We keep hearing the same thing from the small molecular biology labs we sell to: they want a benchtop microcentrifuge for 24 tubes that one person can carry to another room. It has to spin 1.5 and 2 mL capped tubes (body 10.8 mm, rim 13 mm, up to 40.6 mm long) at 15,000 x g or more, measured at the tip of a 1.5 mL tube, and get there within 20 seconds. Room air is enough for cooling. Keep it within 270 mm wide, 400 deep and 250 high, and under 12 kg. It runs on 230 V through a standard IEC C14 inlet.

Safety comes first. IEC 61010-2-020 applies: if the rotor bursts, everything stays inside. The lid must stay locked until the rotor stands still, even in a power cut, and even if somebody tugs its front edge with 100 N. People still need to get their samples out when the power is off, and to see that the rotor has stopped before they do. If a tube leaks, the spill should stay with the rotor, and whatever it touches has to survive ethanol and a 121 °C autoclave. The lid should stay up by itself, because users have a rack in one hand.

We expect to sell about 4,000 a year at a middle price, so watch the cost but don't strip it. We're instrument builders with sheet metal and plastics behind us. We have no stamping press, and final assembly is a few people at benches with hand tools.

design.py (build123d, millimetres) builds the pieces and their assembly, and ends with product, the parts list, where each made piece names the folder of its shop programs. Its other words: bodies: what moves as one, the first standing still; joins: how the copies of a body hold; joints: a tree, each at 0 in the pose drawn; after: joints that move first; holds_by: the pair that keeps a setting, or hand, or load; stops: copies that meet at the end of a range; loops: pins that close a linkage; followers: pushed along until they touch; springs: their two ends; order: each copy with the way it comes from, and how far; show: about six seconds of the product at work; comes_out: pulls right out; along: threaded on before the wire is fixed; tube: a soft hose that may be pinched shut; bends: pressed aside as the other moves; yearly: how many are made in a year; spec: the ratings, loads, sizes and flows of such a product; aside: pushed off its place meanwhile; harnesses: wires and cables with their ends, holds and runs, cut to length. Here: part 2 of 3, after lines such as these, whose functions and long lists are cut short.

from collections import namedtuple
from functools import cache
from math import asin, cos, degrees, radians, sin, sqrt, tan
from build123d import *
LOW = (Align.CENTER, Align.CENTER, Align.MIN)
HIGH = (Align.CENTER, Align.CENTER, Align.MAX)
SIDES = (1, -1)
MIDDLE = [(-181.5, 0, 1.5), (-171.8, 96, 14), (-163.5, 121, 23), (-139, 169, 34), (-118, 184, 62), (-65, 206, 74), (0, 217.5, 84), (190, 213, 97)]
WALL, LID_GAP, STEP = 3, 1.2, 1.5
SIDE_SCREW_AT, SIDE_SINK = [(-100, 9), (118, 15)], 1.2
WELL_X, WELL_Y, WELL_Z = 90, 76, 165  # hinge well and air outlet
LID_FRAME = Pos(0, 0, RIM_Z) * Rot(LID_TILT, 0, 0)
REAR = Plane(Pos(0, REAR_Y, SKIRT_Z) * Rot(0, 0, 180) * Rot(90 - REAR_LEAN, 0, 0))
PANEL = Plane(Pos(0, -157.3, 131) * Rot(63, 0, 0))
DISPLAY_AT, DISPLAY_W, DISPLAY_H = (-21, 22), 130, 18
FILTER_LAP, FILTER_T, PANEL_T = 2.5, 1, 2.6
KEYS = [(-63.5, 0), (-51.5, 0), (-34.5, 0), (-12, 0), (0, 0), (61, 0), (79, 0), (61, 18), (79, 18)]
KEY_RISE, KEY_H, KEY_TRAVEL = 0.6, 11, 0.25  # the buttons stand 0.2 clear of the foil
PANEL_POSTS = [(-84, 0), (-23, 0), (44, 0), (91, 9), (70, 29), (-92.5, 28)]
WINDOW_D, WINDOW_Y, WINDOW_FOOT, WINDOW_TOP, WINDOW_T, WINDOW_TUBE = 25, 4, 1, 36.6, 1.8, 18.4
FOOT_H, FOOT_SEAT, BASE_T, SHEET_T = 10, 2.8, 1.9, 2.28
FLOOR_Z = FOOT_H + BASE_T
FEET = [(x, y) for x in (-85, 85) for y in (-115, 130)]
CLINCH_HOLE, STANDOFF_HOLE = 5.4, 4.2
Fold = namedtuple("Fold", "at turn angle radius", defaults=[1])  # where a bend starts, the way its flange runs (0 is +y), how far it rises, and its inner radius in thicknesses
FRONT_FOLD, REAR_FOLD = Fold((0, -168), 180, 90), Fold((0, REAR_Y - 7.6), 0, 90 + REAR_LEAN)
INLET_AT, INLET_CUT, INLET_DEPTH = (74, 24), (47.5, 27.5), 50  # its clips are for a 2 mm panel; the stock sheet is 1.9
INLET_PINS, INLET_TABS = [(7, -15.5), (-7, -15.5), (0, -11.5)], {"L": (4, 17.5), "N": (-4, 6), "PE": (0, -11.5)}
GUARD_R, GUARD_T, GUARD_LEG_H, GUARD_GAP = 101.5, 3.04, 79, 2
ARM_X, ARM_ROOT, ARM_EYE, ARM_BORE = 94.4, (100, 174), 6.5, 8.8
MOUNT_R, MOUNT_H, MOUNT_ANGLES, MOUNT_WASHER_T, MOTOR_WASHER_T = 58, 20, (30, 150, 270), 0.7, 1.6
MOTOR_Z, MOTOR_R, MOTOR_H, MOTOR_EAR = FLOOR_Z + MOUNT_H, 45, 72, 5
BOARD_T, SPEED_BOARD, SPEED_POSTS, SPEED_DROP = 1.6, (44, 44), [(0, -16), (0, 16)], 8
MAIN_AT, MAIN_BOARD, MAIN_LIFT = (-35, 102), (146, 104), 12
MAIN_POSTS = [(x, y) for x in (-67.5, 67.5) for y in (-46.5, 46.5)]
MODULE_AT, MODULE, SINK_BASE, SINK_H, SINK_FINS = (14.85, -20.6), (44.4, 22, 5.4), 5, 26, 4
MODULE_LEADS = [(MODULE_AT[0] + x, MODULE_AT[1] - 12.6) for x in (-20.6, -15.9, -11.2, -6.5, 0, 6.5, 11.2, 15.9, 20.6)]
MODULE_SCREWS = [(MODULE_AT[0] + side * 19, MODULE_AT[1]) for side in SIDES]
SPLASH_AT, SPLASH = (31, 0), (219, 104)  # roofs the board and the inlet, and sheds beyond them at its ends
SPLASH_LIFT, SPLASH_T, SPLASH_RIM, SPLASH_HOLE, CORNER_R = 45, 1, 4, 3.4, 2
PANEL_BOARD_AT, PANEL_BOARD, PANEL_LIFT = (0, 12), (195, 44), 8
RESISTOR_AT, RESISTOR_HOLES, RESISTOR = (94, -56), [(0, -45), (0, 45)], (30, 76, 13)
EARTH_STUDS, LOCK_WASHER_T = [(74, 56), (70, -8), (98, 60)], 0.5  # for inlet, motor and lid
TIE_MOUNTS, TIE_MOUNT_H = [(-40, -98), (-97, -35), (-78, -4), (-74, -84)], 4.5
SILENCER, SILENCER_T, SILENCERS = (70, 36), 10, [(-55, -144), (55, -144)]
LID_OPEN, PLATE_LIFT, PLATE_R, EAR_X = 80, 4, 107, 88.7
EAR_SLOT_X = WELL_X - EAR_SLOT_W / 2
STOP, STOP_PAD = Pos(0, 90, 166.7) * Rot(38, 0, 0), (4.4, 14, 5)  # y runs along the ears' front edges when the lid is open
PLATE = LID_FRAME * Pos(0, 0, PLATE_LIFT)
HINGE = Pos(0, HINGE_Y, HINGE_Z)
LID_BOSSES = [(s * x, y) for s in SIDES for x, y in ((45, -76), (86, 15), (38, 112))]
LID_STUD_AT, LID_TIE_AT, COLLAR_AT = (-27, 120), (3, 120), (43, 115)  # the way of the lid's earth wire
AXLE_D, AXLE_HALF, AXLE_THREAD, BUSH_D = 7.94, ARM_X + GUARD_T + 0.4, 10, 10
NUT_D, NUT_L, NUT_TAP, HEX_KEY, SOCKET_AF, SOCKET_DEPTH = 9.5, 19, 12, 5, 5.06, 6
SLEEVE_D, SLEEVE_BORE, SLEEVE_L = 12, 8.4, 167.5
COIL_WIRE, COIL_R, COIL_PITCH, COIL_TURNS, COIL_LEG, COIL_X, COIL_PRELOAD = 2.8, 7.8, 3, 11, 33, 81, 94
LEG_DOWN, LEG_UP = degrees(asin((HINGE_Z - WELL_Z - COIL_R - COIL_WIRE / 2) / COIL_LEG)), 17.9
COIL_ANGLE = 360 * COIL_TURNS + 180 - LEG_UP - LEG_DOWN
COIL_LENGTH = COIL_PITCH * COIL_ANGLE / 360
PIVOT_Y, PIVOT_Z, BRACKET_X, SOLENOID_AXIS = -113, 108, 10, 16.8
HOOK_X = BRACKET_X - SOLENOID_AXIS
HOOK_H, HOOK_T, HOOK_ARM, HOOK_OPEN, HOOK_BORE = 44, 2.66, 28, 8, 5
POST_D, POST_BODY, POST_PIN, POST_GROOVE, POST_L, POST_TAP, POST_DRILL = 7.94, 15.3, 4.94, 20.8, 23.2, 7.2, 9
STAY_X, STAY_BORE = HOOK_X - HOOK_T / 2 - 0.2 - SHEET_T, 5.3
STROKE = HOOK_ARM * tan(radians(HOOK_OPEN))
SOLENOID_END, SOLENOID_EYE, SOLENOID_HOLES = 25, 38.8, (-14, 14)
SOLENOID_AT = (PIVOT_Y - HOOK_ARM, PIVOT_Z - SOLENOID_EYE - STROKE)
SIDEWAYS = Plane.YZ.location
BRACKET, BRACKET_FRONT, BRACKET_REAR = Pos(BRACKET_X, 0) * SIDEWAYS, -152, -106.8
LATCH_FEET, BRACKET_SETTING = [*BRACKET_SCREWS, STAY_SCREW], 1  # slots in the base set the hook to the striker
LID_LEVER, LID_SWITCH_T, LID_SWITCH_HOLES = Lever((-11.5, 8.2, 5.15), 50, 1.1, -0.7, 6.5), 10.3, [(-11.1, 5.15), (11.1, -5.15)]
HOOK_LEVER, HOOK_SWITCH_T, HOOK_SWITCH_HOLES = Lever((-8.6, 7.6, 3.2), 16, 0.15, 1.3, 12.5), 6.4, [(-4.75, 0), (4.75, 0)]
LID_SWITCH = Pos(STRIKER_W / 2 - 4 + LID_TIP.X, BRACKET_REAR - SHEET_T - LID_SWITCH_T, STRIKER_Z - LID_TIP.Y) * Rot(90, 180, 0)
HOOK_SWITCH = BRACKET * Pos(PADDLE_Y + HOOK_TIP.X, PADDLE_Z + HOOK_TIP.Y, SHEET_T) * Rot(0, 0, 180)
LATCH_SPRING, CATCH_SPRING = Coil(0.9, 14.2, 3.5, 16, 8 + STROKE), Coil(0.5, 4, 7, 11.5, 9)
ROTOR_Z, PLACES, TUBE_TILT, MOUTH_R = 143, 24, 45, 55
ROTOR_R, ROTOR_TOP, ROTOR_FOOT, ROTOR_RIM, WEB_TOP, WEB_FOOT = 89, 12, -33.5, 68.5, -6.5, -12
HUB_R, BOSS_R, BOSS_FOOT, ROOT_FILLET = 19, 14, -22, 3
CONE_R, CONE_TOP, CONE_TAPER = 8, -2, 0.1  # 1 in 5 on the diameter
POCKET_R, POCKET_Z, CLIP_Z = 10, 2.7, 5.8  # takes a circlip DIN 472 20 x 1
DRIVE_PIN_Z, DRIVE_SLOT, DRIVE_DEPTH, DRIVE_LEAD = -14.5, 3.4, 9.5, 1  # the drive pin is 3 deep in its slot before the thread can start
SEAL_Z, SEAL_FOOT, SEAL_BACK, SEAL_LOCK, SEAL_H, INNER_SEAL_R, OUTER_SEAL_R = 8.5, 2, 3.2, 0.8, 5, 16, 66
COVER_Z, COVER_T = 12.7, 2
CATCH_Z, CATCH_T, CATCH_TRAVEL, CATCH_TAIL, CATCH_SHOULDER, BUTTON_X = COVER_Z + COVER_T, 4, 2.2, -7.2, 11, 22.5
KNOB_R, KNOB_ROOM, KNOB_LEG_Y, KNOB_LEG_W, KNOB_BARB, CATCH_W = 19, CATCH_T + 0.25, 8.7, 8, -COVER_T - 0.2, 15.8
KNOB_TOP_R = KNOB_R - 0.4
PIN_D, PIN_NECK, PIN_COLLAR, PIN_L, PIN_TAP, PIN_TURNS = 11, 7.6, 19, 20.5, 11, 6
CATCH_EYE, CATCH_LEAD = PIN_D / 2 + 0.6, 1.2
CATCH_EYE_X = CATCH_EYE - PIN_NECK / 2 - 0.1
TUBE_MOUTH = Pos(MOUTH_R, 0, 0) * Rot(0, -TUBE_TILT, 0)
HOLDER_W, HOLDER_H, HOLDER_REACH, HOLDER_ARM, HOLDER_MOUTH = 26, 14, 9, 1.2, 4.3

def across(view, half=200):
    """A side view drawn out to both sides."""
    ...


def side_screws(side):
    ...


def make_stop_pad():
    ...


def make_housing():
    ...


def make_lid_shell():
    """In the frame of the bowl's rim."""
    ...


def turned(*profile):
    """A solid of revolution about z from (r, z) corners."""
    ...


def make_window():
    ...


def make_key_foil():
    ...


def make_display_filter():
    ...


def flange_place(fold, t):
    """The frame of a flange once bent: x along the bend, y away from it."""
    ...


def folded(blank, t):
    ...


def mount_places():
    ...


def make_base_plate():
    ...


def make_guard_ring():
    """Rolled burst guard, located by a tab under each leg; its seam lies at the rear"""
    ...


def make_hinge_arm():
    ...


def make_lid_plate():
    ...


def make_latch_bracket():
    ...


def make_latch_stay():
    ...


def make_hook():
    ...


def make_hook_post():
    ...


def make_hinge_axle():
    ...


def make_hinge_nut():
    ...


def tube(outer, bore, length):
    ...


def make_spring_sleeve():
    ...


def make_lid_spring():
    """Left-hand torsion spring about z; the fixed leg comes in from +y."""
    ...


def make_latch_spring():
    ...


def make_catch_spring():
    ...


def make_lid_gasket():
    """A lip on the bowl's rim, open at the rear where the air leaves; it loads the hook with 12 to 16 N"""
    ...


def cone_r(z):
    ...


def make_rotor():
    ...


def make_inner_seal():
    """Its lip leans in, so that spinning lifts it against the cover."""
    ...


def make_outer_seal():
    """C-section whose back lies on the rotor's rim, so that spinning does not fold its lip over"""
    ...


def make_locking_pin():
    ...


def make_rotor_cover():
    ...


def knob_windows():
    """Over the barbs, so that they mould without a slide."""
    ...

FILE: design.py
def make_knob():
    room, seat = KNOB_ROOM, CATCH_TAIL - CATCH_SPRING.fitted
    with BuildPart() as knob:
        add(turned((KNOB_R - 1.8, 0), (KNOB_R, 0), (KNOB_TOP_R, room + 1), (KNOB_TOP_R - 0.8, room + 1.8), (7.7, room + 1.8), (7.2, room + 4.2), (PIN_D / 2 + 0.2, room + 4.2),
                   (PIN_D / 2 + 0.3, room), (KNOB_R - 1.9, room)))
        with BuildSketch(Plane.YZ.offset(CATCH_SHOULDER)):
            Trapezoid(10.6, room, 88.5, align=(Align.CENTER, Align.MIN))
        extrude(amount=KNOB_R, mode=Mode.SUBTRACT)
        with BuildSketch(Plane.XY.offset(room)):  # guides and stops of the catch, and the spring's channel
            with Locations((CATCH_SHOULDER + 1.3, 5.2)):
                Rectangle(6.5, 4.2, align=(Align.MAX, Align.MIN))
            mirror(about=Plane.XZ)
            Rectangle(2 * CATCH_SHOULDER, CATCH_W + 0.3, mode=Mode.SUBTRACT)
            with Locations((CATCH_TAIL - CATCH_TRAVEL, 0)):
                Rectangle(8, 7, align=(Align.MAX, Align.CENTER))
                with Locations(*[(-0.3, side * y) for side in SIDES for y in (5.6, 8.6, 11.6)]):
                    Rectangle(8, 1.8, align=(Align.MAX, Align.CENTER))  # ribs that balance the catch's button
            Circle(KNOB_R - 1, mode=Mode.INTERSECT)
            with Locations((seat, 0)):
                Rectangle(10, CATCH_SPRING.outer + 0.4, align=(Align.MIN, Align.CENTER), mode=Mode.SUBTRACT)
        extrude(amount=0.4 - room, taper=0.6)
        with BuildPart():  # snap legs
            with BuildSketch(Plane.YZ):
                y = KNOB_LEG_Y
                Polygon((y - 0.1, room), (y + 0.1, KNOB_BARB - 2), (y + 1, KNOB_BARB - 2), (y + 1.7, KNOB_BARB - 0.5), (y + 1.7, KNOB_BARB), (y + 1.2, KNOB_BARB), (y + 1.2, room), align=None)
                mirror(about=Plane.YZ)
            extrude(amount=KNOB_LEG_W, both=True)
            with BuildSketch(Plane.XY.offset(room)):
                Rectangle(KNOB_LEG_W, 2 * KNOB_R)
            extrude(amount=-10, taper=0.6, mode=Mode.INTERSECT)
        add(knob_windows(), mode=Mode.SUBTRACT)
    return knob.part


def make_catch():
    with BuildPart() as catch:
        with BuildSketch():
            with Locations((CATCH_TAIL, 0)):
                RectangleRounded(CATCH_SHOULDER - CATCH_TAIL, CATCH_W, 0.8, align=(Align.MIN, Align.CENTER))
                RectangleRounded(BUTTON_X - CATCH_TAIL, 10, 2, align=(Align.MIN, Align.CENTER))
        extrude(amount=CATCH_T, taper=0.6)
        with Locations((CATCH_EYE_X, 0)):  # the pin's cone enters the wide side and drives the catch aside
            add(turned((0, 0), (CATCH_EYE + CATCH_LEAD, 0), (CATCH_EYE, 2.2), (CATCH_EYE, CATCH_T), (0, CATCH_T)), mode=Mode.SUBTRACT)
        with BuildSketch():  # the button is cored out from below
            with Locations((BUTTON_X - 1.5, 0)):
                RectangleRounded(9.5, 7, 1, align=(Align.MAX, Align.CENTER))
        extrude(amount=CATCH_T - 1.4, taper=1, mode=Mode.SUBTRACT)
    return catch.part


def make_tool_holder():
    """Two springy arms with flared lips take the driver across its flats."""
    flat, mouth, t = HEX_KEY / 2 + 0.05, HOLDER_MOUTH / 2, HOLDER_ARM
    with BuildPart() as holder:
        with BuildSketch():
            Polygon((flat, HOLDER_REACH), (flat, -1.5), (mouth, -2.3), (mouth + 1.5, -5.3), (mouth + 1.5 + t, -4.8), (flat + t, -2.3), (flat + t, HOLDER_REACH), align=None)
            mirror(about=Plane.YZ)
            with Locations((0, HOLDER_REACH)):
                Rectangle(HOLDER_W, 2, align=(Align.CENTER, Align.MAX))
                Rectangle(1.6, HOLDER_REACH - 2.9, align=(Align.CENTER, Align.MAX))
        extrude(amount=HOLDER_H / 2, taper=0.55, both=True)
    return holder.part


def plate(size, t, holes=(), d=3.2, at=(0, 0)):
    with BuildPart() as flat:
        with BuildSketch():
            with Locations(at):
                RectangleRounded(*size, CORNER_R)
            if holes:
                with Locations(*holes):
                    Circle(d / 2, mode=Mode.SUBTRACT)
        extrude(amount=t)
    return flat.part


def make_main_board():
    with BuildPart() as board:
        add(plate(MAIN_BOARD, BOARD_T, MAIN_POSTS + MODULE_SCREWS))
        with Locations(*MODULE_LEADS):
            Hole(0.75)
    return board.part


def heat_sink_section():
    with BuildSketch() as section:
        Rectangle(MODULE[1], SINK_BASE, align=(Align.CENTER, Align.MIN))
        with GridLocations((MODULE[1] - 1.6) / (SINK_FINS - 1), 0, SINK_FINS, 1):
            Rectangle(1.6, SINK_H, align=(Align.CENTER, Align.MIN))
    return section.sketch


def make_heat_sink():
    with BuildPart() as sink:
        add(across(heat_sink_section(), MODULE[0] / 2))
        with Locations(*[(x - MODULE_AT[0], 0) for x, _ in MODULE_SCREWS]):
            Cylinder(1.5, SINK_BASE, align=LOW, mode=Mode.SUBTRACT)
    return sink.part


def make_display_board():
    return plate(PANEL_BOARD, BOARD_T, PANEL_POSTS, at=PANEL_BOARD_AT)


def make_speed_board():
    return plate(SPEED_BOARD, BOARD_T, SPEED_POSTS)


def splash_guard_blank():
    """A gutter: its rims stiffen it and keep spills off the board's long edges."""
    with BuildSketch() as roof:
        with Locations(SPLASH_AT):
            Rectangle(*SPLASH)
        with Locations(*MAIN_POSTS):
            Circle(SPLASH_HOLE / 2, mode=Mode.SUBTRACT)
    with BuildSketch() as rim:
        Rectangle(SPLASH[0], SPLASH_RIM, align=(Align.CENTER, Align.MIN))
    return roof.sketch, [(Fold((SPLASH_AT[0], side * SPLASH[1] / 2), 90 - 90 * side, 90), rim.sketch) for side in SIDES]


def make_splash_guard():
    return folded(splash_guard_blank(), SPLASH_T)


def make_silencer():
    return plate(SILENCER, SILENCER_T)


# Bought parts
def motor_stator():
    """Its outside only"""
    nose = ROTOR_Z + BOSS_FOOT - MOTOR_Z - 6
    with BuildPart() as motor:
        add(turned((8.55, 0), (MOTOR_R, 0), (MOTOR_R, 20), (MOTOR_R - 2, 20), (MOTOR_R - 2, 52), (MOTOR_R, 52), (MOTOR_R, MOTOR_H - 6), (MOTOR_R - 6, MOTOR_H), (21, MOTOR_H), (20, nose), (8.55, nose)))
        with BuildSketch():
            with Locations(*mount_places()):
                with Locations((-10, 0)):
                    SlotOverall(40, 20)
                Circle(3.3, mode=Mode.SUBTRACT)
        extrude(amount=MOTOR_EAR)
        with Locations(*[(x, y, -SPEED_DROP) for x, y in SPEED_POSTS]):
            add(tube(6.5, 3, SPEED_DROP))
    return motor.part


def motor_shaft():
    foot, top, tip = MOTOR_Z - ROTOR_Z - 4.5, CONE_TOP - 1, POCKET_Z + PIN_TURNS
    with BuildPart() as shaft:
        add(turned((0, foot), (8.5, foot), (8.5, BOSS_FOOT - 5), (cone_r(top), top), (3, top), (3, tip - 0.6), (2.4, tip), (0, tip)))
        with Locations((0, 0, DRIVE_PIN_Z)):
            Cylinder(1.5, 25, rotation=(0, 90, 0))
    return shaft.part


def motor_mount():
    return turned((3, 0), (10, 0), (10, MOUNT_H), (3, MOUNT_H), (3, MOUNT_H - 6), (0, MOUNT_H - 6), (0, 6), (3, 6))


def inverter_module():
    return plate(MODULE[:2], MODULE[2], MODULE_SCREWS, at=MODULE_AT)


def brake_resistor():
    with BuildPart() as resistor:
        add(plate((RESISTOR[0], 100), 2, RESISTOR_HOLES))
        Box(*RESISTOR, align=LOW)
    return resistor.part


def tie_mount():
    with BuildPart() as mount:
        Box(15, 15, 1.5, align=LOW)
        Box(6, 9, TIE_MOUNT_H, align=LOW)
        with Locations((0, 0, 1.5)):
            Box(6, 4.5, 1.8, align=LOW, mode=Mode.SUBTRACT)
    return mount.part


def rubber_foot():
    return turned((2.15, FOOT_H), (2.15, FOOT_H - FOOT_SEAT), (4.5, FOOT_H - FOOT_SEAT), (4.5, 0), (7.8, 0), (8.6, 0.8), (10, FOOT_H))


def hinge_bush():
    return turned((4, -4.5), (4.6, -4.5), (BUSH_D / 2, -3.7), (BUSH_D / 2, 0), (7.5, 0), (7.5, 1), (4, 1))


def solenoid_frame():
    """The plunger runs along z; the base faces +x."""
    end = SOLENOID_END
    with BuildPart() as frame:
        Cylinder(13.8, 2 * end)
        with Locations((SOLENOID_AXIS - 1, 0)):
            Box(2, 36, 2 * end)
            with Locations(*[(0, 0, z) for z in SOLENOID_HOLES]):
                Cylinder(2, 2, rotation=(0, 90, 0), mode=Mode.SUBTRACT)
        with Locations(*[(SOLENOID_AXIS - 15.5, 0, side * (end - 1)) for side in SIDES]):
            Box(31, 36, 2)
        add(turned((0, -end), (2.1, -end), (2.1, -10), (6.1, -10), (6.1, end), (0, end)), mode=Mode.SUBTRACT)
    return frame.part


def solenoid_plunger():
    with BuildPart() as plunger:
        add(turned((0, -38), (2, -38), (2, -10), (6, -10), (6, 33), (7.6, 33), (7.6, 33.6), (6, 33.6), (6, 44), (0, 44)))
        with Locations((0, 0, 44)):
            Box(3.6, 12, 10, align=HIGH, mode=Mode.SUBTRACT)
        with Locations((0, 0, SOLENOID_EYE)):
            Cylinder(2, 12, rotation=(0, 90, 0), mode=Mode.SUBTRACT)
    return plunger.part


def lid_switch():
    t = LID_SWITCH_T
    with BuildPart() as case:
        add(plate((27.8, 15.9), t))
        with Locations(*[(*LID_LEVER.hinge[:2], z) for z in (1.2, t - 1.2)]):
            Box(3, 2, 2.4)
        with Locations(*LID_SWITCH_HOLES):
            Cylinder(1.55, t, align=LOW, mode=Mode.SUBTRACT)
        with Locations(LID_LEVER.hinge):
            Cylinder(0.8, t - 2, mode=Mode.SUBTRACT)
        with Locations((-9, -11.45, t / 2)):
            Box(0.5, 9, 4.8)
        with Locations((17.4, 4.5, t / 2), (17.4, -1.5, t / 2)):
            Box(9, 0.5, 4.8)
    return case.part


def lid_lever():
    with BuildPart() as lever:
        Cylinder(0.7, LID_SWITCH_T - 2.2)
        with Locations((0, LID_LEVER.top)):
            Box(LID_LEVER.length, 0.5, 4.4, align=(Align.MIN, Align.MAX, Align.CENTER))
    return lever.part


def hook_switch():
    t = HOOK_SWITCH_T
    with BuildPart() as case:
        with Locations((0, 2.2)):
            Box(19.8, 10.2, t, align=LOW)
        with Locations(*HOOK_SWITCH_HOLES):
            Cylinder(1.175, t, align=LOW, mode=Mode.SUBTRACT)
        with Locations(HOOK_LEVER.hinge):
            Cylinder(0.65, 3.8, mode=Mode.SUBTRACT)
        with Locations(*[(x, -6.1, t / 2) for x in (-8, 0.8, 8)]):
            Box(0.5, 6.4, 3.2)
    return case.part


def hook_lever():
    with BuildPart() as lever:
        Cylinder(0.6, 3.6)
        Box(HOOK_LEVER.length, 2 * HOOK_LEVER.top, 3.6, align=(Align.MIN, Align.CENTER, Align.CENTER))
    return lever.part


def mains_inlet():
    """IEC 60320 C14 with fuse drawer, switch and line filter; only its three outgoing tabs are drawn"""
    with BuildPart() as inlet:
        with BuildSketch():
            RectangleRounded(31, 51.5, 2)
        extrude(amount=3)
        with BuildSketch():
            RectangleRounded(INLET_CUT[1] - 0.4, INLET_CUT[0] - 0.4, 2.3)
        extrude(amount=-INLET_DEPTH)
        with BuildSketch(Plane.XY.offset(3)):
            Polygon((-12.3, -21.8), (12.3, -21.8), (12.3, -10.2), (7.3, -5.2), (-7.3, -5.2), (-12.3, -10.2), align=None)
        extrude(amount=-16.5, mode=Mode.SUBTRACT)
        with Locations(*[(x, y, -14) for x, y in INLET_PINS]):
            Box(2, 4, 15.5, align=LOW)
        with Locations(*[(x, y, -INLET_DEPTH) for x, y in INLET_TABS.values()]):
            Box(0.8, 4.8, 8, align=HIGH)
        with Locations((0, 14, 3)):
            Box(19.2, 13, 18, mode=Mode.SUBTRACT)
        with BuildSketch(Plane.XZ):
            Polygon((13.25, -2.1), (13.25, -9), (14.75, -2.1), align=None)
            mirror(about=Plane.YZ)
        extrude(amount=4, both=True)
        with BuildSketch(Plane.XY.offset(3)):
            Rectangle(24, 8)
            Rectangle(23, 7, mode=Mode.SUBTRACT)
        extrude(amount=-1.5, mode=Mode.SUBTRACT)
    return inlet.part


def mains_rocker():
    with BuildPart() as rocker:
        with BuildSketch(Plane.XZ):
            Polygon((-8.2, -3), (8.2, -3), (8.8, 3.2), (0, 1.8), (-8.8, 3.2), align=None)
        extrude(amount=6.3, both=True)
    return rocker.part


def key_switch():
    with BuildPart() as body:
        Box(6, 6, 3.5, align=LOW)
        with Locations((0, 0, 2.7 - KEY_TRAVEL)):
            Cylinder(1.85, 2, align=LOW, mode=Mode.SUBTRACT)
    return body.part


def key_button():
    return turned((0, 2.7), (1.75, 2.7), (1.75, KEY_H), (0, KEY_H))


def microtube():
    """Capped 1.5 mL tube; its rim seats on z = 0."""
    return turned((0, -38.5), (1.8, -38), (5.3, -20.5), (5.4, 0), (6.5, 0), (6.5, 2.2), (0, 2.2))


def hex_driver():
    with BuildPart() as driver:
        with BuildSketch(Plane.XY.offset(6)):
            RegularPolygon(HEX_KEY / 2, 6, major_radius=False, rotation=30)
        extrude(amount=-96)
        with Locations((0, 0, 6)):
            Cylinder(6, 70, rotation=(0, 90, 0))
    return driver.part


def screw(d, length, head, height, key=0, sunk=False, crown=0.55):
    """Pan, button, cap or countersunk head; a hexagon socket of size key, or else a cross recess."""
    shank = [(0, -length), (0.38 * d, -length), (d / 2, 0.12 * d - length)]
    top = 0 if sunk else height
    with BuildPart() as body:
        if sunk:
            add(turned(*shank, (d / 2, -height), (head / 2, 0), (0, 0)))
        else:
            add(turned(*shank, (d / 2, 0), (head / 2, 0), (head / 2, height), (0, height)))
            fillet(body.edges().sort_by(Axis.Z)[-1], crown * height)
        with BuildSketch(Plane.XY.offset(top)):
            if key:
                RegularPolygon(key / 2, 6, major_radius=False)
            else:
                Rectangle(0.9 * d, 0.2 * d)
                Rectangle(0.2 * d, 0.9 * d)
        extrude(amount=-0.6 * height, mode=Mode.SUBTRACT)
    return body.part


def pan_screw(d, length):
    return screw(d, length, *{2: (4, 1.6), 3: (5.6, 2.4), 4: (8, 3.1), 4.2: (8, 3.5)}[d])


def hexagon(flats, height, d, stud=0):
    """Nut or spacer; with a stud below, it is tapped 8 deep from above."""
    with BuildPart() as body:
        with BuildSketch():
            RegularPolygon(flats / 2, 6, major_radius=False)
        extrude(amount=height)
        with Locations((0, 0, height)):
            Cylinder(d / 2, 8 if stud else height, align=HIGH, mode=Mode.SUBTRACT)
        if stud:
            Cylinder(d / 2, stud, align=HIGH)
    return body.part


def clinch_nut():
    return turned((2, -0.9), (CLINCH_HOLE / 2, -0.9), (CLINCH_HOLE / 2, 0), (3.95, 0), (3.95, 2), (2, 2))


def rod(d, length):
    return turned((0, 0), (d / 2, 0), (d / 2, length - 0.12 * d), (0.38 * d, length), (0, length))


def open_ring(outer, bore, t, gap):
    with BuildPart() as ring:
        add(tube(outer, bore, t))
        Box(gap, outer, 3 * t, align=(Align.CENTER, Align.MIN, Align.CENTER), mode=Mode.SUBTRACT)
    return ring.part


# Places in the product
FLIP = Rot(180, 0, 0)
BASE = Pos(0, 0, FOOT_H)
ROTOR = Pos(0, 0, ROTOR_Z)
MAIN = Pos(*MAIN_AT, FOOT_H + MAIN_LIFT)
SPEED = Pos(0, 0, MOTOR_Z - SPEED_DROP - BOARD_T)
DISPLAY = PANEL.location * Pos(0, 0, -PANEL_T - PANEL_LIFT - BOARD_T)
INLET = BASE * flange_place(REAR_FOLD, BASE_T) * Pos(*INLET_AT) * FLIP * Rot(0, 0, -90)
SOLENOID = Pos(HOOK_X, *SOLENOID_AT)
COIL = Pos(COIL_X, 0) * HINGE * Rot(LEG_DOWN, 0, 0) * Plane((0, 0, 0), (0, 0, -1), (-1, 0, 0)).location
HOLDER = REAR.location * Pos(45, 108, HOLDER_REACH) * Rot(-90, 0, 0)
SIDE_SCREWS = [place for side in SIDES for place in side_screws(side)]
POST = Pos(BRACKET_X, PIVOT_Y, PIVOT_Z) * Rot(0, -90, 0)
LATCH_SCREWS = [*[BASE * Pos(x, y) * FLIP for x, y in LATCH_FEET], POST * Pos(0, 0, -SHEET_T) * FLIP]
SOLENOID_SCREWS = [SOLENOID * Pos(SOLENOID_AXIS + SHEET_T, 0, z) * SIDEWAYS for z in SOLENOID_HOLES]
EARTHS = [*[Pos(x, y, FLOOR_Z) for x, y in EARTH_STUDS], PLATE * Pos(*LID_STUD_AT) * FLIP]
LID_TIE = PLATE * Pos(*LID_TIE_AT) * FLIP * Rot(0, 0, 90)
ON_WASHER = Pos(0, 0, LOCK_WASHER_T)

if __name__ == "__main__":
    m3x6, m4x8, clinch = pan_screw(3, 6), pan_screw(4, 8), clinch_nut()
    assembly = Compound(children=[
        BASE * make_base_plate(),  # Base plate-1
        Pos(0, 0, FLOOR_Z) * make_guard_ring(),  # Guard ring-1
        *[Pos(x, 0) * SIDEWAYS * make_hinge_arm() for x in (ARM_X, -ARM_X - GUARD_T)],  # Hinge arm
        *[Pos(x, y, FLOOR_Z) * clinch for x, y in FEET],  # Clinch nut
        *[place * Pos(0, 0, -WALL - BASE_T) * FLIP * clinch for place in SIDE_SCREWS],  # Clinch nut
        *[Pos(x, y, FLOOR_Z + SHEET_T) * clinch for x, y in LATCH_FEET],  # Clinch nut
        *[Pos(x, y) * rubber_foot() for x, y in FEET],  # Foot
        *[Pos(x, y, FOOT_H - FOOT_SEAT) * FLIP * m4x8 for x, y in FEET],  # Screw M4
        *[place * ON_WASHER * m4x8 for place in LATCH_SCREWS],  # Screw M4
        *[BASE * Pos(x, y) * rod(4, 12) for x, y in EARTH_STUDS],  # Earth stud
        EARTHS[3] * Pos(0, 0, -SHEET_T) * rod(4, 12),  # Earth stud-4
        *[place * tube(8, 4.3, LOCK_WASHER_T) for place in (*EARTHS, *LATCH_SCREWS, *SOLENOID_SCREWS)],  # Lock washer
        *[place * ON_WASHER * hexagon(7, 3.2, 4) for place in EARTHS],  # Earth nut
        *[Pos(x, y, FLOOR_Z) * tie_mount() for x, y in TIE_MOUNTS],  # Tie mount
        LID_TIE * tie_mount(),  # Tie mount-5
        INLET * mains_inlet(),  # Mains inlet-1
        INLET * Pos(0, 14, 2) * Rot(0, -9, 0) * mains_rocker(),  # Mains rocker-1
        Pos(*RESISTOR_AT, FLOOR_Z) * brake_resistor(),  # Brake resistor-1
        *[BASE * Pos(*RESISTOR_AT) * Pos(x, y) * rod(3, 10) for x, y in RESISTOR_HOLES],  # Resistor stud
        *[Pos(*RESISTOR_AT) * Pos(x, y, FLOOR_Z + 2) * hexagon(5.5, 2.4, 3) for x, y in RESISTOR_HOLES],  # Nut M3
        *[Pos(x, y, FLOOR_Z) * make_silencer() for x, y in SILENCERS],  # Silencer
        *[place * Pos(0, 0, FLOOR_Z) * motor_mount() for place in mount_places()],  # Motor mount
        *[place * BASE * FLIP * tube(11, 6.4, MOUNT_WASHER_T) for place in mount_places()],  # Mount washer
        *[place * Pos(0, 0, FOOT_H - MOUNT_WASHER_T) * FLIP * screw(6, 8, 10.5, 3.3, 4, crown=0.8) for place in mount_places()],  # Mount screw
        *[place * Pos(0, 0, MOTOR_Z + MOTOR_EAR) * tube(12, 6.4, MOTOR_WASHER_T) for place in mount_places()],  # Motor washer
        *[place * Pos(0, 0, MOTOR_Z + MOTOR_EAR + MOTOR_WASHER_T) * screw(6, 12, 10, 6, 5, crown=0.1) for place in mount_places()],  # Motor screw
        Pos(0, 0, MOTOR_Z) * motor_stator(),  # Motor-1
        ROTOR * motor_shaft(),  # Motor shaft-1
        SPEED * make_speed_board(),  # Speed board-1
        *[SPEED * Pos(x, y) * FLIP * m3x6 for x, y in SPEED_POSTS],  # Screw M3
        *[MAIN * Pos(x, y, -MAIN_LIFT) * tube(STANDOFF_HOLE, 3, MAIN_LIFT) for x, y in MAIN_POSTS],  # Board standoff
        MAIN * make_main_board(),  # Main board-1
        MAIN * Pos(0, 0, BOARD_T) * inverter_module(),  # Inverter module-1
        MAIN * Pos(*MODULE_AT, BOARD_T + MODULE[2]) * make_heat_sink(),  # Heat sink-1
        *[MAIN * Pos(x, y) * FLIP * pan_screw(3, 12) for x, y in MODULE_SCREWS],  # Sink screw
        *[MAIN * Pos(x, y, BOARD_T) * hexagon(5.5, SPLASH_LIFT, 3, 6) for x, y in MAIN_POSTS],  # Guard standoff
        MAIN * Pos(0, 0, BOARD_T + SPLASH_LIFT) * make_splash_guard(),  # Splash guard-1
        *[MAIN * Pos(x, y, BOARD_T + SPLASH_LIFT + SPLASH_T) * m3x6 for x, y in MAIN_POSTS],  # Screw M3
        BRACKET * make_latch_bracket(),  # Latch bracket-1
        POST * make_hook_post(),  # Hook post-1
        Pos(HOOK_X - HOOK_T / 2, PIVOT_Y, PIVOT_Z) * SIDEWAYS * make_hook(),  # Hook-1
        Pos(STAY_X, 0) * SIDEWAYS * make_latch_stay(),  # Latch stay-1
        POST * Pos(0, 0, POST_GROOVE + 0.05) * open_ring(9, 4, 0.7, 3.3),  # Hook clip-1
        SOLENOID * solenoid_frame(),  # Solenoid-1
        SOLENOID * Pos(0, 0, STROKE) * solenoid_plunger(),  # Solenoid plunger-1
        SOLENOID * Pos(0, 0, SOLENOID_END) * make_latch_spring(),  # Latch spring-1
        SOLENOID * Pos(-8, 0, SOLENOID_EYE + STROKE) * SIDEWAYS * open_ring(4, 2.4, 16, 0.5),  # Link pin-1
        *[place * ON_WASHER * pan_screw(4, 5) for place in SOLENOID_SCREWS],  # Solenoid screw
        HOOK_SWITCH * hook_switch(),  # Hook switch-1
        HOOK_SWITCH * Pos(HOOK_LEVER.hinge) * Rot(0, 0, HOOK_LEVER.pressed) * hook_lever(),  # Hook switch lever-1
        *[HOOK_SWITCH * Pos(x, y, HOOK_SWITCH_T) * pan_screw(2, 12) for x, y in HOOK_SWITCH_HOLES],  # Hook switch screw
        *[HOOK_SWITCH * Pos(x, y, -SHEET_T) * FLIP * hexagon(4, 1.6, 2) for x, y in HOOK_SWITCH_HOLES],  # Nut M2
        LID_SWITCH * lid_switch(),  # Lid switch-1
        LID_SWITCH * Pos(LID_LEVER.hinge) * Rot(0, 0, LID_LEVER.pressed) * lid_lever(),  # Lid switch lever-1
        *[LID_SWITCH * Pos(x, y) * FLIP * pan_screw(3, 16) for x, y in LID_SWITCH_HOLES],  # Lid switch screw
        *[LID_SWITCH * Pos(x, y, LID_SWITCH_T + SHEET_T) * hexagon(5.5, 2.4, 3) for x, y in LID_SWITCH_HOLES],  # Nut M3
        Location() * make_housing(),  # Housing-1
        *[Pos(side * EAR_SLOT_X, 0) * STOP * make_stop_pad() for side in SIDES],  # Stop pad
        *[place * Pos(0, 0, -SIDE_SINK) * screw(4, 8, 7.6, 2.2, 2.5, crown=0.8) for place in SIDE_SCREWS],  # Side screw
        *[PANEL.location * Pos(x, y) * screw(3, 6, 6.72, 1.86, 2, sunk=True) for x, y in PANEL_POSTS],  # Panel screw
        *[DISPLAY * Pos(x, y, BOARD_T) * hexagon(5.5, PANEL_LIFT, 3) for x, y in PANEL_POSTS],  # Panel standoff
        DISPLAY * make_display_board(),  # Display board-1
        *[DISPLAY * Pos(x, y) * FLIP * pan_screw(3, 5) for x, y in PANEL_POSTS],  # Display screw
        *[DISPLAY * Pos(x, y, BOARD_T) * key_switch() for x, y in KEYS],  # Key switch
        *[DISPLAY * Pos(x, y, BOARD_T) * key_button() for x, y in KEYS],  # Key button
        PANEL.location * Pos(*DISPLAY_AT, -FILTER_T) * make_display_filter(),  # Display filter-1
        PANEL.location * make_key_foil(),  # Key foil-1
        LID_FRAME * make_lid_shell(),  # Lid shell-1
        PLATE * make_lid_plate(),  # Lid plate-1
        *[PLATE * Pos(x, y) * FLIP * pan_screw(4.2, 13) for x, y in LID_BOSSES],  # Lid screw
        PLATE * make_lid_gasket(),  # Lid gasket-1
        LID_FRAME * Pos(0, WINDOW_Y) * make_window(),  # Window-1
        *[HINGE * Rot(0, side * 90, 0) * Pos(0, 0, EAR_X) * hinge_bush() for side in SIDES],  # Hinge bush
        HINGE * SIDEWAYS * make_hinge_axle(),  # Hinge axle-1
        *[HINGE * Rot(0, side * 90, 0) * Pos(0, 0, AXLE_HALF) * make_hinge_nut() for side in SIDES],  # Hinge nut
        HINGE * Pos(-SLEEVE_L / 2, 0) * SIDEWAYS * make_spring_sleeve(),  # Spring sleeve-1
        COIL * make_lid_spring(),  # Lid spring-1
        ROTOR * make_rotor(),  # Rotor-1
        ROTOR * Pos(0, 0, POCKET_Z) * make_locking_pin(),  # Locking pin-1
        ROTOR * Pos(0, 0, CLIP_Z + 0.05) * open_ring(21, 16, 1, 5),  # Circlip-1
        ROTOR * Pos(0, 0, SEAL_Z) * make_inner_seal(),  # Inner seal-1
        ROTOR * Pos(0, 0, SEAL_Z) * make_outer_seal(),  # Outer seal-1
        *[ROTOR * Rot(0, 0, angle) * TUBE_MOUTH * Pos(0, 0, 0.25) * microtube() for angle in (0, 180)],  # Tube
        ROTOR * Pos(0, 0, COVER_Z) * make_rotor_cover(),  # Rotor cover-1
        ROTOR * Pos(0, 0, CATCH_Z) * make_knob(),  # Knob-1
        ROTOR * Pos(0, 0, CATCH_Z) * make_catch(),  # Catch-1
        ROTOR * Pos(CATCH_TAIL, 0, CATCH_Z + CATCH_T / 2) * Rot(0, -90, 0) * make_catch_spring(),  # Catch spring-1
        HOLDER * make_tool_holder(),  # Tool holder-1
        HOLDER * Pos(0, 0, HOLDER_H / 2) * hex_driver(),  # Hex driver-1
    ])


def copies(name, last, first=1):
    return [f"{name}-{n}" for n in range(first, last + 1)]


def spot(frame, *point):
    return list((frame * Pos(*point)).position)


def way(frame, *direction):
    return list((frame * Pos(*direction)).position - frame.position)


def made(folder, material, finish, **more):
    return {"folder": folder, "material": material, "finish": finish, **more}


def unit(name, material, finish, grams, **more):
    return {"bought": name, "material": material, "finish": finish, "grams": grams, **more}


def thread(male, d, start, end):
    return {"male": male, "d": d, "pitch": {3: 0.5, 4: 0.7, 6: 1}[d], "from": start, "to": end}


def axial(male, d, start, end):
    return thread(male, d, [0, 0, start], [0, 0, end])


def put(names, direction, travel):
    return {"put": [names] if isinstance(names, str) else names, "from": direction, "travel": travel}


def socket(board, ref):
    return {"board": f"{board} board-1", "ref": ref}


def terminal(copy, by, at, out, **more):
    return {"on": copy, "by": by, "at": at, "out": out, **more}


def inlet_tab(pole):
    return terminal("Mains inlet-1", "spade 4.8", spot(INLET, *INLET_TABS[pole], -INLET_DEPTH - 8), way(INLET, 0, 0, -1))


def earth_ring(n, out):
    return terminal(f"Earth stud-{n}", "ring M4", spot(EARTHS[n - 1], 0, 0, LOCK_WASHER_T), out, row=way(EARTHS[n - 1], 0, 0, 1))


def tied(n):
    return {"tie": f"Tie mount-{n}", "at": [*TIE_MOUNTS[n - 1], FLOOR_Z + TIE_MOUNT_H + 2.3], "along": BACK}


def pin_to_pin(nets, size, amps):
    colours = "red black yellow white blue brown orange violet grey pink green".split()
    return [[net, f"main.{pin}", f"far.{pin}", f"{size} {colour}", amps] for pin, (net, colour) in enumerate(zip(nets.split(), colours), 1)]


UP, DOWN, RIGHT, LEFT, FRONT, BACK = [0, 0, 1], [0, 0, -1], [1, 0, 0], [-1, 0, 0], [0, -1, 0], [0, 1, 0]
PANEL_OUT, PANEL_IN, LID_UP, LID_DOWN = way(DISPLAY, 0, 0, 1), way(DISPLAY, 0, 0, -1), way(PLATE, 0, 0, 1), way(PLATE, 0, 0, -1)
SHELL = "#e6e5e0 plastic"
MOTOR = "three-phase induction motor 230 V 250 W, 14000 rpm, 0.5 N m for the run-up, with thermal cut-out in its star point and tacho magnet"
INLET_UNIT = "IEC appliance inlet with line filter, two-pole switch and slow fuse 4 A, wired inside, C14, 10 A, snap-in, 2 mm"
SOLENOID_UNIT = "pull solenoid 12 V, 20 W at 25% duty, frame 50 x 36 x 31, stroke 12, without spring"
LID_SWITCH_UNIT = "V3 microswitch 5 A with a lever of 50 mm"
HOOK_SWITCH_UNIT = "lever microswitch 5 A with solder tags"
KEY_UNIT = "tact switch 6 mm, 11 high, 1.6 N"
UNSCREWED, LID_GRIP = 360 * PIN_TURNS, [0, *MIDDLE[4][:2]]

product = {
    "name": "Benchtop microcentrifuge, 24 x 1.5/2 mL",
    "yearly": 4000,
    "pieces": {
        "Housing": made("housing", "PC-ABS V0", SHELL),
        "Lid shell": made("lid_shell", "PC-ABS V0", SHELL),
        "Window": made("window", "PC", "clear"),
        "Key foil": made("key_foil", "PET", "#5a83a5 plastic", flexible=True),
        "Display filter": made("display_filter", "PC", "#3a383e plastic"),
        "Base plate": made("base_plate", "steel DC01", "zinc steel"),
        "Guard ring": made("guard_ring", "mild steel S235", "zinc steel"),
        "Hinge arm": made("hinge_arm", "mild steel S235", "zinc steel"),
        "Stop pad": made("stop_pad", "rubber PU", "black rubber"),
        "Lid plate": made("lid_plate", "galvanised steel DX51D", "zinc steel"),
        "Lid gasket": made("lid_gasket", "rubber EPDM", "black rubber"),
        "Hinge axle": made("hinge_axle", "stainless steel 303", "stainless steel", threads=[axial(True, 6, s * (AXLE_HALF + 2), s * (AXLE_HALF + AXLE_THREAD)) for s in SIDES]),
        "Hinge nut": made("hinge_nut", "stainless steel 303", "stainless steel", threads=[axial(False, 6, 0, NUT_TAP)]),
        "Spring sleeve": made("spring_sleeve", "acetal (POM)", "white plastic"),
        "Lid spring": made("lid_spring", "stainless spring steel 301", "stainless steel"),
        "Latch bracket": made("latch_bracket", "galvanised steel DX51D", "zinc steel"),
        "Latch stay": made("latch_stay", "galvanised steel DX51D", "zinc steel"),
        "Hook": made("hook", "structural steel S355", "zinc steel"),

        "Hook post": made("hook_post", "stainless steel 303", "stainless steel", threads=[axial(False, 4, 0, POST_TAP)]),
        "Latch spring": made("latch_spring", "spring steel", "zinc steel"),
        "Rotor": made("rotor", "aluminium 7075-T6", "black anodised aluminium"),
        "Locking pin": made("locking_pin", "stainless steel 303", "stainless steel", threads=[axial(False, 6, 0, PIN_TAP)]),
        "Inner seal": made("inner_seal", "silicone", "#b5452f rubber"),
        "Outer seal": made("outer_seal", "silicone", "#b5452f rubber"),
        "Rotor cover": made("rotor_cover", "PSU", "clear"),
        "Knob": made("knob", "PPSU", "dark grey plastic"),
        "Catch": made("catch", "PPSU", "#c0281e plastic"),
        "Catch spring": made("catch_spring", "stainless steel 304", "stainless steel"),
        "Tool holder": made("tool_holder", "ABS", SHELL),
        "Splash guard": made("splash_guard", "PC V0", "clear"),
        "Silencer": made("silencer", "foam", "dark grey foam"),
        "Main board": made("main_board", "FR4", "green"),
        "Heat sink": made("heat_sink", "aluminium 6063-T6", "aluminium", threads=[thread(False, 3, [x - MODULE_AT[0], 0, 0], [x - MODULE_AT[0], 0, SINK_BASE]) for x, _ in MODULE_SCREWS]),
        "Display board": made("display_board", "FR4", "green"),
        "Speed board": made("speed_board", "FR4", "green"),
        "Motor": unit(MOTOR, "aluminium", "aluminium", 3000, threads=[thread(False, 3, [x, y, -SPEED_DROP], [x, y, 0]) for x, y in SPEED_POSTS]),
        "Motor shaft": unit(MOTOR, "steel", "steel", 200, threads=[axial(True, 6, CONE_TOP + 1, POCKET_Z + PIN_TURNS)]),
        "Motor mount": unit("rubber buffer mount 20 x 20 M6, two tapped holes", "rubber NR", "black rubber", 18, threads=[axial(False, 6, 0, 6), axial(False, 6, MOUNT_H, MOUNT_H - 6)]),
        "Foot": unit("screw-on instrument foot 20 x 10 with moulded-in washer", "rubber", "black rubber", 3.4),
        "Lock washer": unit("toothed lock washer DIN 6798 A 4.3", "spring steel", "zinc steel", 0.14),
        "Mount washer": unit("toothed lock washer DIN 6798 A 6.4", "spring steel", "zinc steel", 0.36),
        "Tie mount": unit("adhesive cable tie mount 15 x 15", "pa6", "white plastic", 0.6),
        "Mains inlet": unit(INLET_UNIT, "pa6", "black plastic", 70),
        "Mains rocker": unit(INLET_UNIT, "pc", "black plastic", 1.5),
        "Inverter module": unit("three-phase IGBT module 600 V 14 A with overcurrent trip, SDIP-25", "epoxy", "black plastic", 13),
        "Brake resistor": unit("aluminium-housed brake resistor 220 ohm, 100 x 30 x 13, 5 kJ a stop, sealed, with leads and built-in thermal fuse 205 C for 450 V dc", "aluminium", "aluminium", 75),
        "Solenoid": unit(SOLENOID_UNIT, "zinc steel", "zinc steel", 207, threads=[thread(False, 4, [SOLENOID_AXIS, 0, z], [SOLENOID_AXIS - 2, 0, z]) for z in SOLENOID_HOLES]),
        "Solenoid plunger": unit(SOLENOID_UNIT, "nickel-plated steel", "steel", 48),
        "Link pin": unit("slotted spring pin ISO 8752 4 x 16", "spring steel", "blackened steel", 0.95),
        "Lid switch": unit(LID_SWITCH_UNIT, "pbt", "black plastic", 6.1),
        "Lid switch lever": unit(LID_SWITCH_UNIT, "stainless steel 304", "stainless steel", 1),
        "Hook switch": unit(HOOK_SWITCH_UNIT, "pbt", "black plastic", 1.6),
        "Hook switch lever": unit(HOOK_SWITCH_UNIT, "stainless steel 301", "stainless steel", 0.15),
        "Key switch": unit(KEY_UNIT, "pa6", "black plastic", 0.25),
        "Key button": unit(KEY_UNIT, "pom", "grey plastic", 0.1),
        "Hinge bush": unit("flanged plain bush 8 x 10 x 5.5, flange 15, plastic", "filled pa6 with solid lubricant", "dark grey plastic", 0.37),
        "Circlip": unit("bore circlip DIN 472 20 x 1, groove 21 x 1.1", "stainless spring steel", "stainless steel", 0.87, flexible=True),
        "Panel standoff": unit("brass spacer M3 x 8, tapped through", "brass", "brass", 1.4, threads=[axial(False, 3, 0, 4), axial(False, 3, PANEL_LIFT, 4)]),
        "Guard standoff": unit("brass spacer M3 x 45, male-female", "brass", "brass", 8.8, threads=[axial(True, 3, 0, -6), axial(False, 3, SPLASH_LIFT, SPLASH_LIFT - 8)]),
        "Hex driver": unit("T-handle hexagon driver 5 mm", "steel", "blackened steel", 30),
        "Tube": unit("microtube 1.5 mL, capped", "PP", "white plastic", 2.5, prop=True),
        "Side screw": {"bought": "ISO7380 M4x8", "finish": "stainless steel"},
        **{name: {"bought": size} for name, size in {
            "Clinch nut": "CLINCH M4", "Board standoff": "STANDOFF M3x12", "Earth stud": "STUD M4x12", "Earth nut": "ISO4032 M4", "Resistor stud": "STUD M3x10",
            "Nut M3": "ISO4032 M3", "Screw M4": "ISO7045 M4x8", "Screw M3": "ISO7045 M3x6", "Sink screw": "ISO7045 M3x12", "Motor washer": "ISO7089 M6", "Mount screw": "ISO7380 M6x8",
            "Motor screw": "ISO4762 M6x12", "Hook clip": "DIN6799 4", "Solenoid screw": "ISO7045 M4x5", "Hook switch screw": "ISO7045 M2x12", "Lid switch screw": "ISO7045 M3x16",
            "Nut M2": "ISO4032 M2", "Panel screw": "ISO10642 M3x6", "Display screw": "ISO7045 M3x5", "Lid screw": "TAPPING 4.2x13"}.items()},
    },
    "bodies": {
        "frame": ["Base plate-1"],
        "lid": ["Lid shell-1", "Lid plate-1", "Lid gasket-1", "Window-1", *copies("Lid screw", 6), *copies("Hinge bush", 2), "Earth stud-4", "Lock washer-4", "Earth nut-4", "Tie mount-5"],
        "hook": ["Hook-1"],
        "plunger": ["Solenoid plunger-1", "Link pin-1"],
        "lid switch lever": ["Lid switch lever-1"],
        "hook switch lever": ["Hook switch lever-1"],
        "rocker": ["Mains rocker-1"],
        "open key": ["Key button-9"],
        "spindle": ["Motor shaft-1"],
        "locking pin": ["Locking pin-1"],
        "rotor": ["Rotor-1", "Circlip-1", "Inner seal-1", "Outer seal-1"],
        "tube": ["Tube-1"],
        "balance tube": ["Tube-2"],
        "cover": ["Rotor cover-1", "Knob-1", "Catch spring-1"],
        "catch": ["Catch-1"],
    },
    "joins": [
        ["Guard ring-1", "Base plate-1", "weld"],  # MAG fillets inside the three legs
        *[[name, "Guard ring-1", "weld"] for name in copies("Hinge arm", 2)],  # MAG, with the eyes on a jig that stands on the base
        *[[name, "Base plate-1", "press"] for name in (*copies("Clinch nut", 8), *copies("Board standoff", 4), *copies("Resistor stud", 2), *copies("Earth stud", 3))],
        *[[name, "Latch bracket-1", "press"] for name in copies("Clinch nut", 10, 9)],
        ["Clinch nut-11", "Latch stay-1", "press"],
        *[[name, "Lid plate-1", "press"] for name in (*copies("Hinge bush", 2), "Earth stud-4")],
        *[[name, "Base plate-1", "glue"] for name in (*copies("Silencer", 2), *copies("Tie mount", 4))],
        *[[name, "Display board-1", "solder"] for name in copies("Key switch", 9)],
        ["Inverter module-1", "Main board-1", "solder"],
        ["Link pin-1", "Solenoid plunger-1", "press"],
        ["Mains inlet-1", "Base plate-1", "snap"],
        ["Window-1", "Lid plate-1", "snap"],
        ["Knob-1", "Rotor cover-1", "snap"],
        ["Circlip-1", "Rotor-1", "snap"],
        ["Hex driver-1", "Tool holder-1", "snap"],
        *[[name, "Lid plate-1", "glue"] for name in ("Lid gasket-1", "Tie mount-5")],
        ["Key foil-1", "Housing-1", "glue"],
        ["Display filter-1", "Key foil-1", "glue"],
        *[[name, "Housing-1", "glue"] for name in ("Tool holder-1", *copies("Stop pad", 2))],
        # Thread glue of a kind that spares plastics, where screws shake or turn
        *[[f"{name} screw-{n}", f"Motor mount-{n}", "glue"] for name in ("Motor", "Mount") for n in (1, 2, 3)],
        *[[name, "Motor-1", "glue"] for name in copies("Screw M3", 2)],
        *[[name, "Hinge axle-1", "glue"] for name in copies("Hinge nut", 2)],
        *[[f"Panel screw-{n}", f"Panel standoff-{n}", "glue"] for n in range(1, 7)],
        *[[f"Nut M2-{n}", f"Hook switch screw-{n}", "glue"] for n in (1, 2)],
        *[[f"Nut M3-{n + 2}", f"Lid switch screw-{n}", "glue"] for n in (1, 2)],
    ],
    "joints": [
        {"name": "lid", "type": "hinge", "on": "frame", "moves": "lid", "at": spot(HINGE, 0, 0, 0), "axis": LEFT, "range": [0, LID_OPEN], "after": {"latch": HOOK_OPEN}},
        {"name": "latch", "type": "hinge", "on": "frame", "moves": "hook", "at": [HOOK_X, PIVOT_Y, PIVOT_Z], "axis": RIGHT, "range": [0, HOOK_OPEN]},
        {"name": "plunger", "type": "slide", "on": "frame", "moves": "plunger", "at": spot(SOLENOID, 0, 0, 10), "axis": DOWN, "range": [0, STROKE]},
        {"name": "lid switch", "type": "hinge", "on": "frame", "moves": "lid switch lever", "at": spot(LID_SWITCH, *LID_LEVER.hinge), "axis": BACK, "range": [0, LID_LEVER.free - LID_LEVER.pressed]},
        {"name": "hook switch", "type": "hinge", "on": "frame", "moves": "hook switch lever", "at": spot(HOOK_SWITCH, *HOOK_LEVER.hinge), "axis": RIGHT, "range": [0, HOOK_LEVER.free - HOOK_LEVER.pressed]},
        {"name": "mains switch", "type": "hinge", "on": "frame", "moves": "rocker", "at": spot(INLET, 0, 14, 2), "axis": way(INLET, 0, 1, 0), "range": [0, 18], "holds_by": ["Mains rocker-1", "Mains inlet-1"]},
        {"name": "open key", "type": "slide", "on": "frame", "moves": "open key", "at": spot(DISPLAY, *KEYS[8], BOARD_T + 3), "axis": PANEL_IN, "range": [0, KEY_TRAVEL]},
        {"name": "run", "type": "hinge", "on": "frame", "moves": "spindle", "at": [0, 0, MOTOR_Z + MOTOR_H / 2], "axis": UP},
        {"name": "rotor lock", "type": "screw", "on": "spindle", "moves": "locking pin", "at": spot(ROTOR, 0, 0, POCKET_Z + 4), "axis": UP, "pitch": 1, "range": [0, UNSCREWED], "comes_out": True, "after": {"lid": LID_OPEN}},
        # Past the last turn the rotor lifts right off and takes its captive pin along
        {"name": "rotor lift", "type": "slide", "on": "spindle", "moves": "rotor", "at": spot(ROTOR, 0, 0, WEB_FOOT), "axis": UP, "range": [0, PIN_TURNS]},
        # Shut, the cover is held by its catch; the hand holds it only when it is lifted
        {"name": "cover", "type": "slide", "on": "rotor", "moves": "cover", "at": spot(ROTOR, 0, 0, COVER_Z), "axis": UP, "range": [0, 70], "comes_out": True, "holds_by": "hand", "after": {"lid": LID_OPEN, "button": CATCH_TRAVEL}},
        {"name": "button", "type": "slide", "on": "cover", "moves": "catch", "at": spot(ROTOR, CATCH_SHOULDER, 0, CATCH_Z + CATCH_T / 2), "axis": LEFT, "range": [0, CATCH_TRAVEL], "after": {"lid": LID_OPEN}},
        *[{"name": name, "type": "slide", "on": "rotor", "moves": name, "at": spot(ROTOR * turn * TUBE_MOUTH, 0, 0, -10), "axis": way(turn * TUBE_MOUTH, 0, 0, 1), "range": [0, 110], "comes_out": True,
           "after": {"lid": LID_OPEN, "cover": 70}} for name, turn in (("tube", Rot(0, 0, 0)), ("balance tube", Rot(0, 0, 180)))],
    ],
    "stops": [
        {"joint": "lid", "at": LID_OPEN, "between": ["Lid plate-1", "Stop pad-1"]},
        {"joint": "latch", "at": 0, "between": ["Hook-1", "Latch bracket-1"]},
        {"joint": "button", "at": 0, "between": ["Catch-1", "Knob-1"]},
        {"joint": "button", "at": CATCH_TRAVEL, "between": ["Catch-1", "Knob-1"]},
    ],
    "loops": [{"between": ["hook", "plunger"], "type": "slot", "at": [HOOK_X, PIVOT_Y - HOOK_ARM, PIVOT_Z], "axis": RIGHT, "along": BACK}],
    "followers": [
        {"joint": "lid switch", "between": ["Lid switch lever-1", "Lid plate-1"], "toward": 1},
        {"joint": "hook switch", "between": ["Hook switch lever-1", "Hook-1"], "toward": 1},  # in series with the lid switch, it feeds the inverter's gate supply
        {"joint": "rotor lift", "between": ["Circlip-1", "Locking pin-1"], "toward": -1},  # unscrewing jacks the rotor off its cone
    ],
    "bends": [["Lid gasket-1", "Housing-1"], ["Inner seal-1", "Rotor cover-1"], ["Outer seal-1", "Rotor cover-1"]],
    "springs": [
        {"copy": "Lid spring-1", "from": ["frame", spot(COIL, COIL_R, COIL_LEG, 0)], "to": ["lid", spot(COIL * Rot(0, 0, -COIL_ANGLE), COIL_R, -COIL_LEG, COIL_LENGTH)]},
        {"copy": "Latch spring-1", "from": ["frame", spot(SOLENOID, 0, 0, SOLENOID_END)], "to": ["plunger", spot(SOLENOID, 0, 0, SOLENOID_END + LATCH_SPRING.fitted)]},
        {"copy": "Catch spring-1", "from": ["cover", spot(ROTOR, CATCH_TAIL - CATCH_SPRING.fitted, 0, CATCH_Z + CATCH_T / 2)], "to": ["catch", spot(ROTOR, CATCH_TAIL, 0, CATCH_Z + CATCH_T / 2)]},
    ],
    "harnesses": [
        {"name": "Earth", "after": "@inverter", "ends": {"inlet": inlet_tab("PE"), "stud": earth_ring(1, LEFT)},
         "runs": [["inlet", 65, "stud"]], "wires": [["PE", "inlet.1", "stud.1", "0.75 mm2 green-yellow"]]},
        {"name": "Mains", "after": "@inverter", "ends": {"main": socket("Main", "J1"), "live": inlet_tab("L"), "neutral": inlet_tab("N")},
         "holds": {"fork": {"at": [58, 102, 54], "along": [-1, 1, 0]}},
         "runs": [{"via": ["main", 50, "fork"], "cover": "sleeve"}, ["fork", 56, "live"], ["fork", 54, "neutral"]],
         "wires": [["L", "live.1", "main.1", "0.75 mm2 brown", 2.3], ["N", "neutral.1", "main.2", "0.75 mm2 blue", 2.3]]},
        {"name": "Brake", "after": "@inverter",
         "ends": {"main": socket("Main", "J7"), "far": terminal("Brake resistor-1", "lead", spot(Pos(*RESISTOR_AT, FLOOR_Z), -9, RESISTOR[1] / 2, 7), BACK)},
         "holds": {"tape": {"by": "tape", "on": "Base plate-1", "at": [76, 34, FLOOR_Z + 2], "along": [-1, 1, 0]}},
         "runs": [["far", 60, "tape", 105, [46, 62, 40], [28, 64, 60], "main"]], "wires": pin_to_pin("BRAKE DC_P", "0.5 mm2 silicone", 0.5)},
        {"name": "Motor", "after": "@inverter",
         "ends": {"motor": terminal("Motor-1", "lead", [MOTOR_R - 2, 0, MOTOR_Z + 26], RIGHT), "main": socket("Main", "J2"), "stud": earth_ring(2, BACK)},
         "holds": {"fork": {"at": [62, 26, 58], "along": [-0.5, 1, 0]}, "tie": {"tie": "Guard standoff-3", "at": [32.5, 50.8, 42], "along": UP, "after": "Guard standoff-3"}},
         "runs": [["motor", 42, "fork", 70, [42, 42, 28], "tie", 75, [10, 48, 62], "main"], ["fork", 100, [76, 42, 42], "stud"]],
         "wires": [*[[phase, f"motor.{pin}", f"main.{pin}", f"0.5 mm2 {colour}", 1] for pin, (phase, colour) in enumerate(zip("UVW", ("brown", "black", "grey")), 1)],
                   ["PE", "motor.4", "stud.1", "0.75 mm2 green-yellow"]]},
        {"name": "Speed", "after": "@inverter", "ends": {"main": socket("Main", "J5"), "far": socket("Speed", "J1") | {"after": "Speed board-1"}},
         "holds": {"tape": {"by": "tape", "on": "Base plate-1", "at": [-52, 0, FLOOR_Z + 1.3], "along": LEFT}},
         "runs": [["far", 33, "tape", 85, [-69, 30, 40], "main"]], "wires": pin_to_pin("+5V GND TACHO SHAKE TACHO2", "AWG26", 0.02)},
        {"name": "Lid earth", "after": "@inverter", "ends": {"base": earth_ring(3, BACK), "lid": earth_ring(4, RIGHT) | {"after": "@lid"}},
         "holds": {"tie": {"tie": "Tie mount-5", "at": spot(LID_TIE, 0, 0, TIE_MOUNT_H + 1.3), "along": RIGHT, "after": "@lid"}},
         "runs": [["base", 260, [110, 98, 40], [111, 104, 72], [98, 110, 92], [*COLLAR_AT, WELL_Z - 20], [*COLLAR_AT, WELL_Z + 5], "tie", 20, "lid"]], "wires": [["PE", "base.1", "lid.1", "0.75 mm2 green-yellow flex"]]},
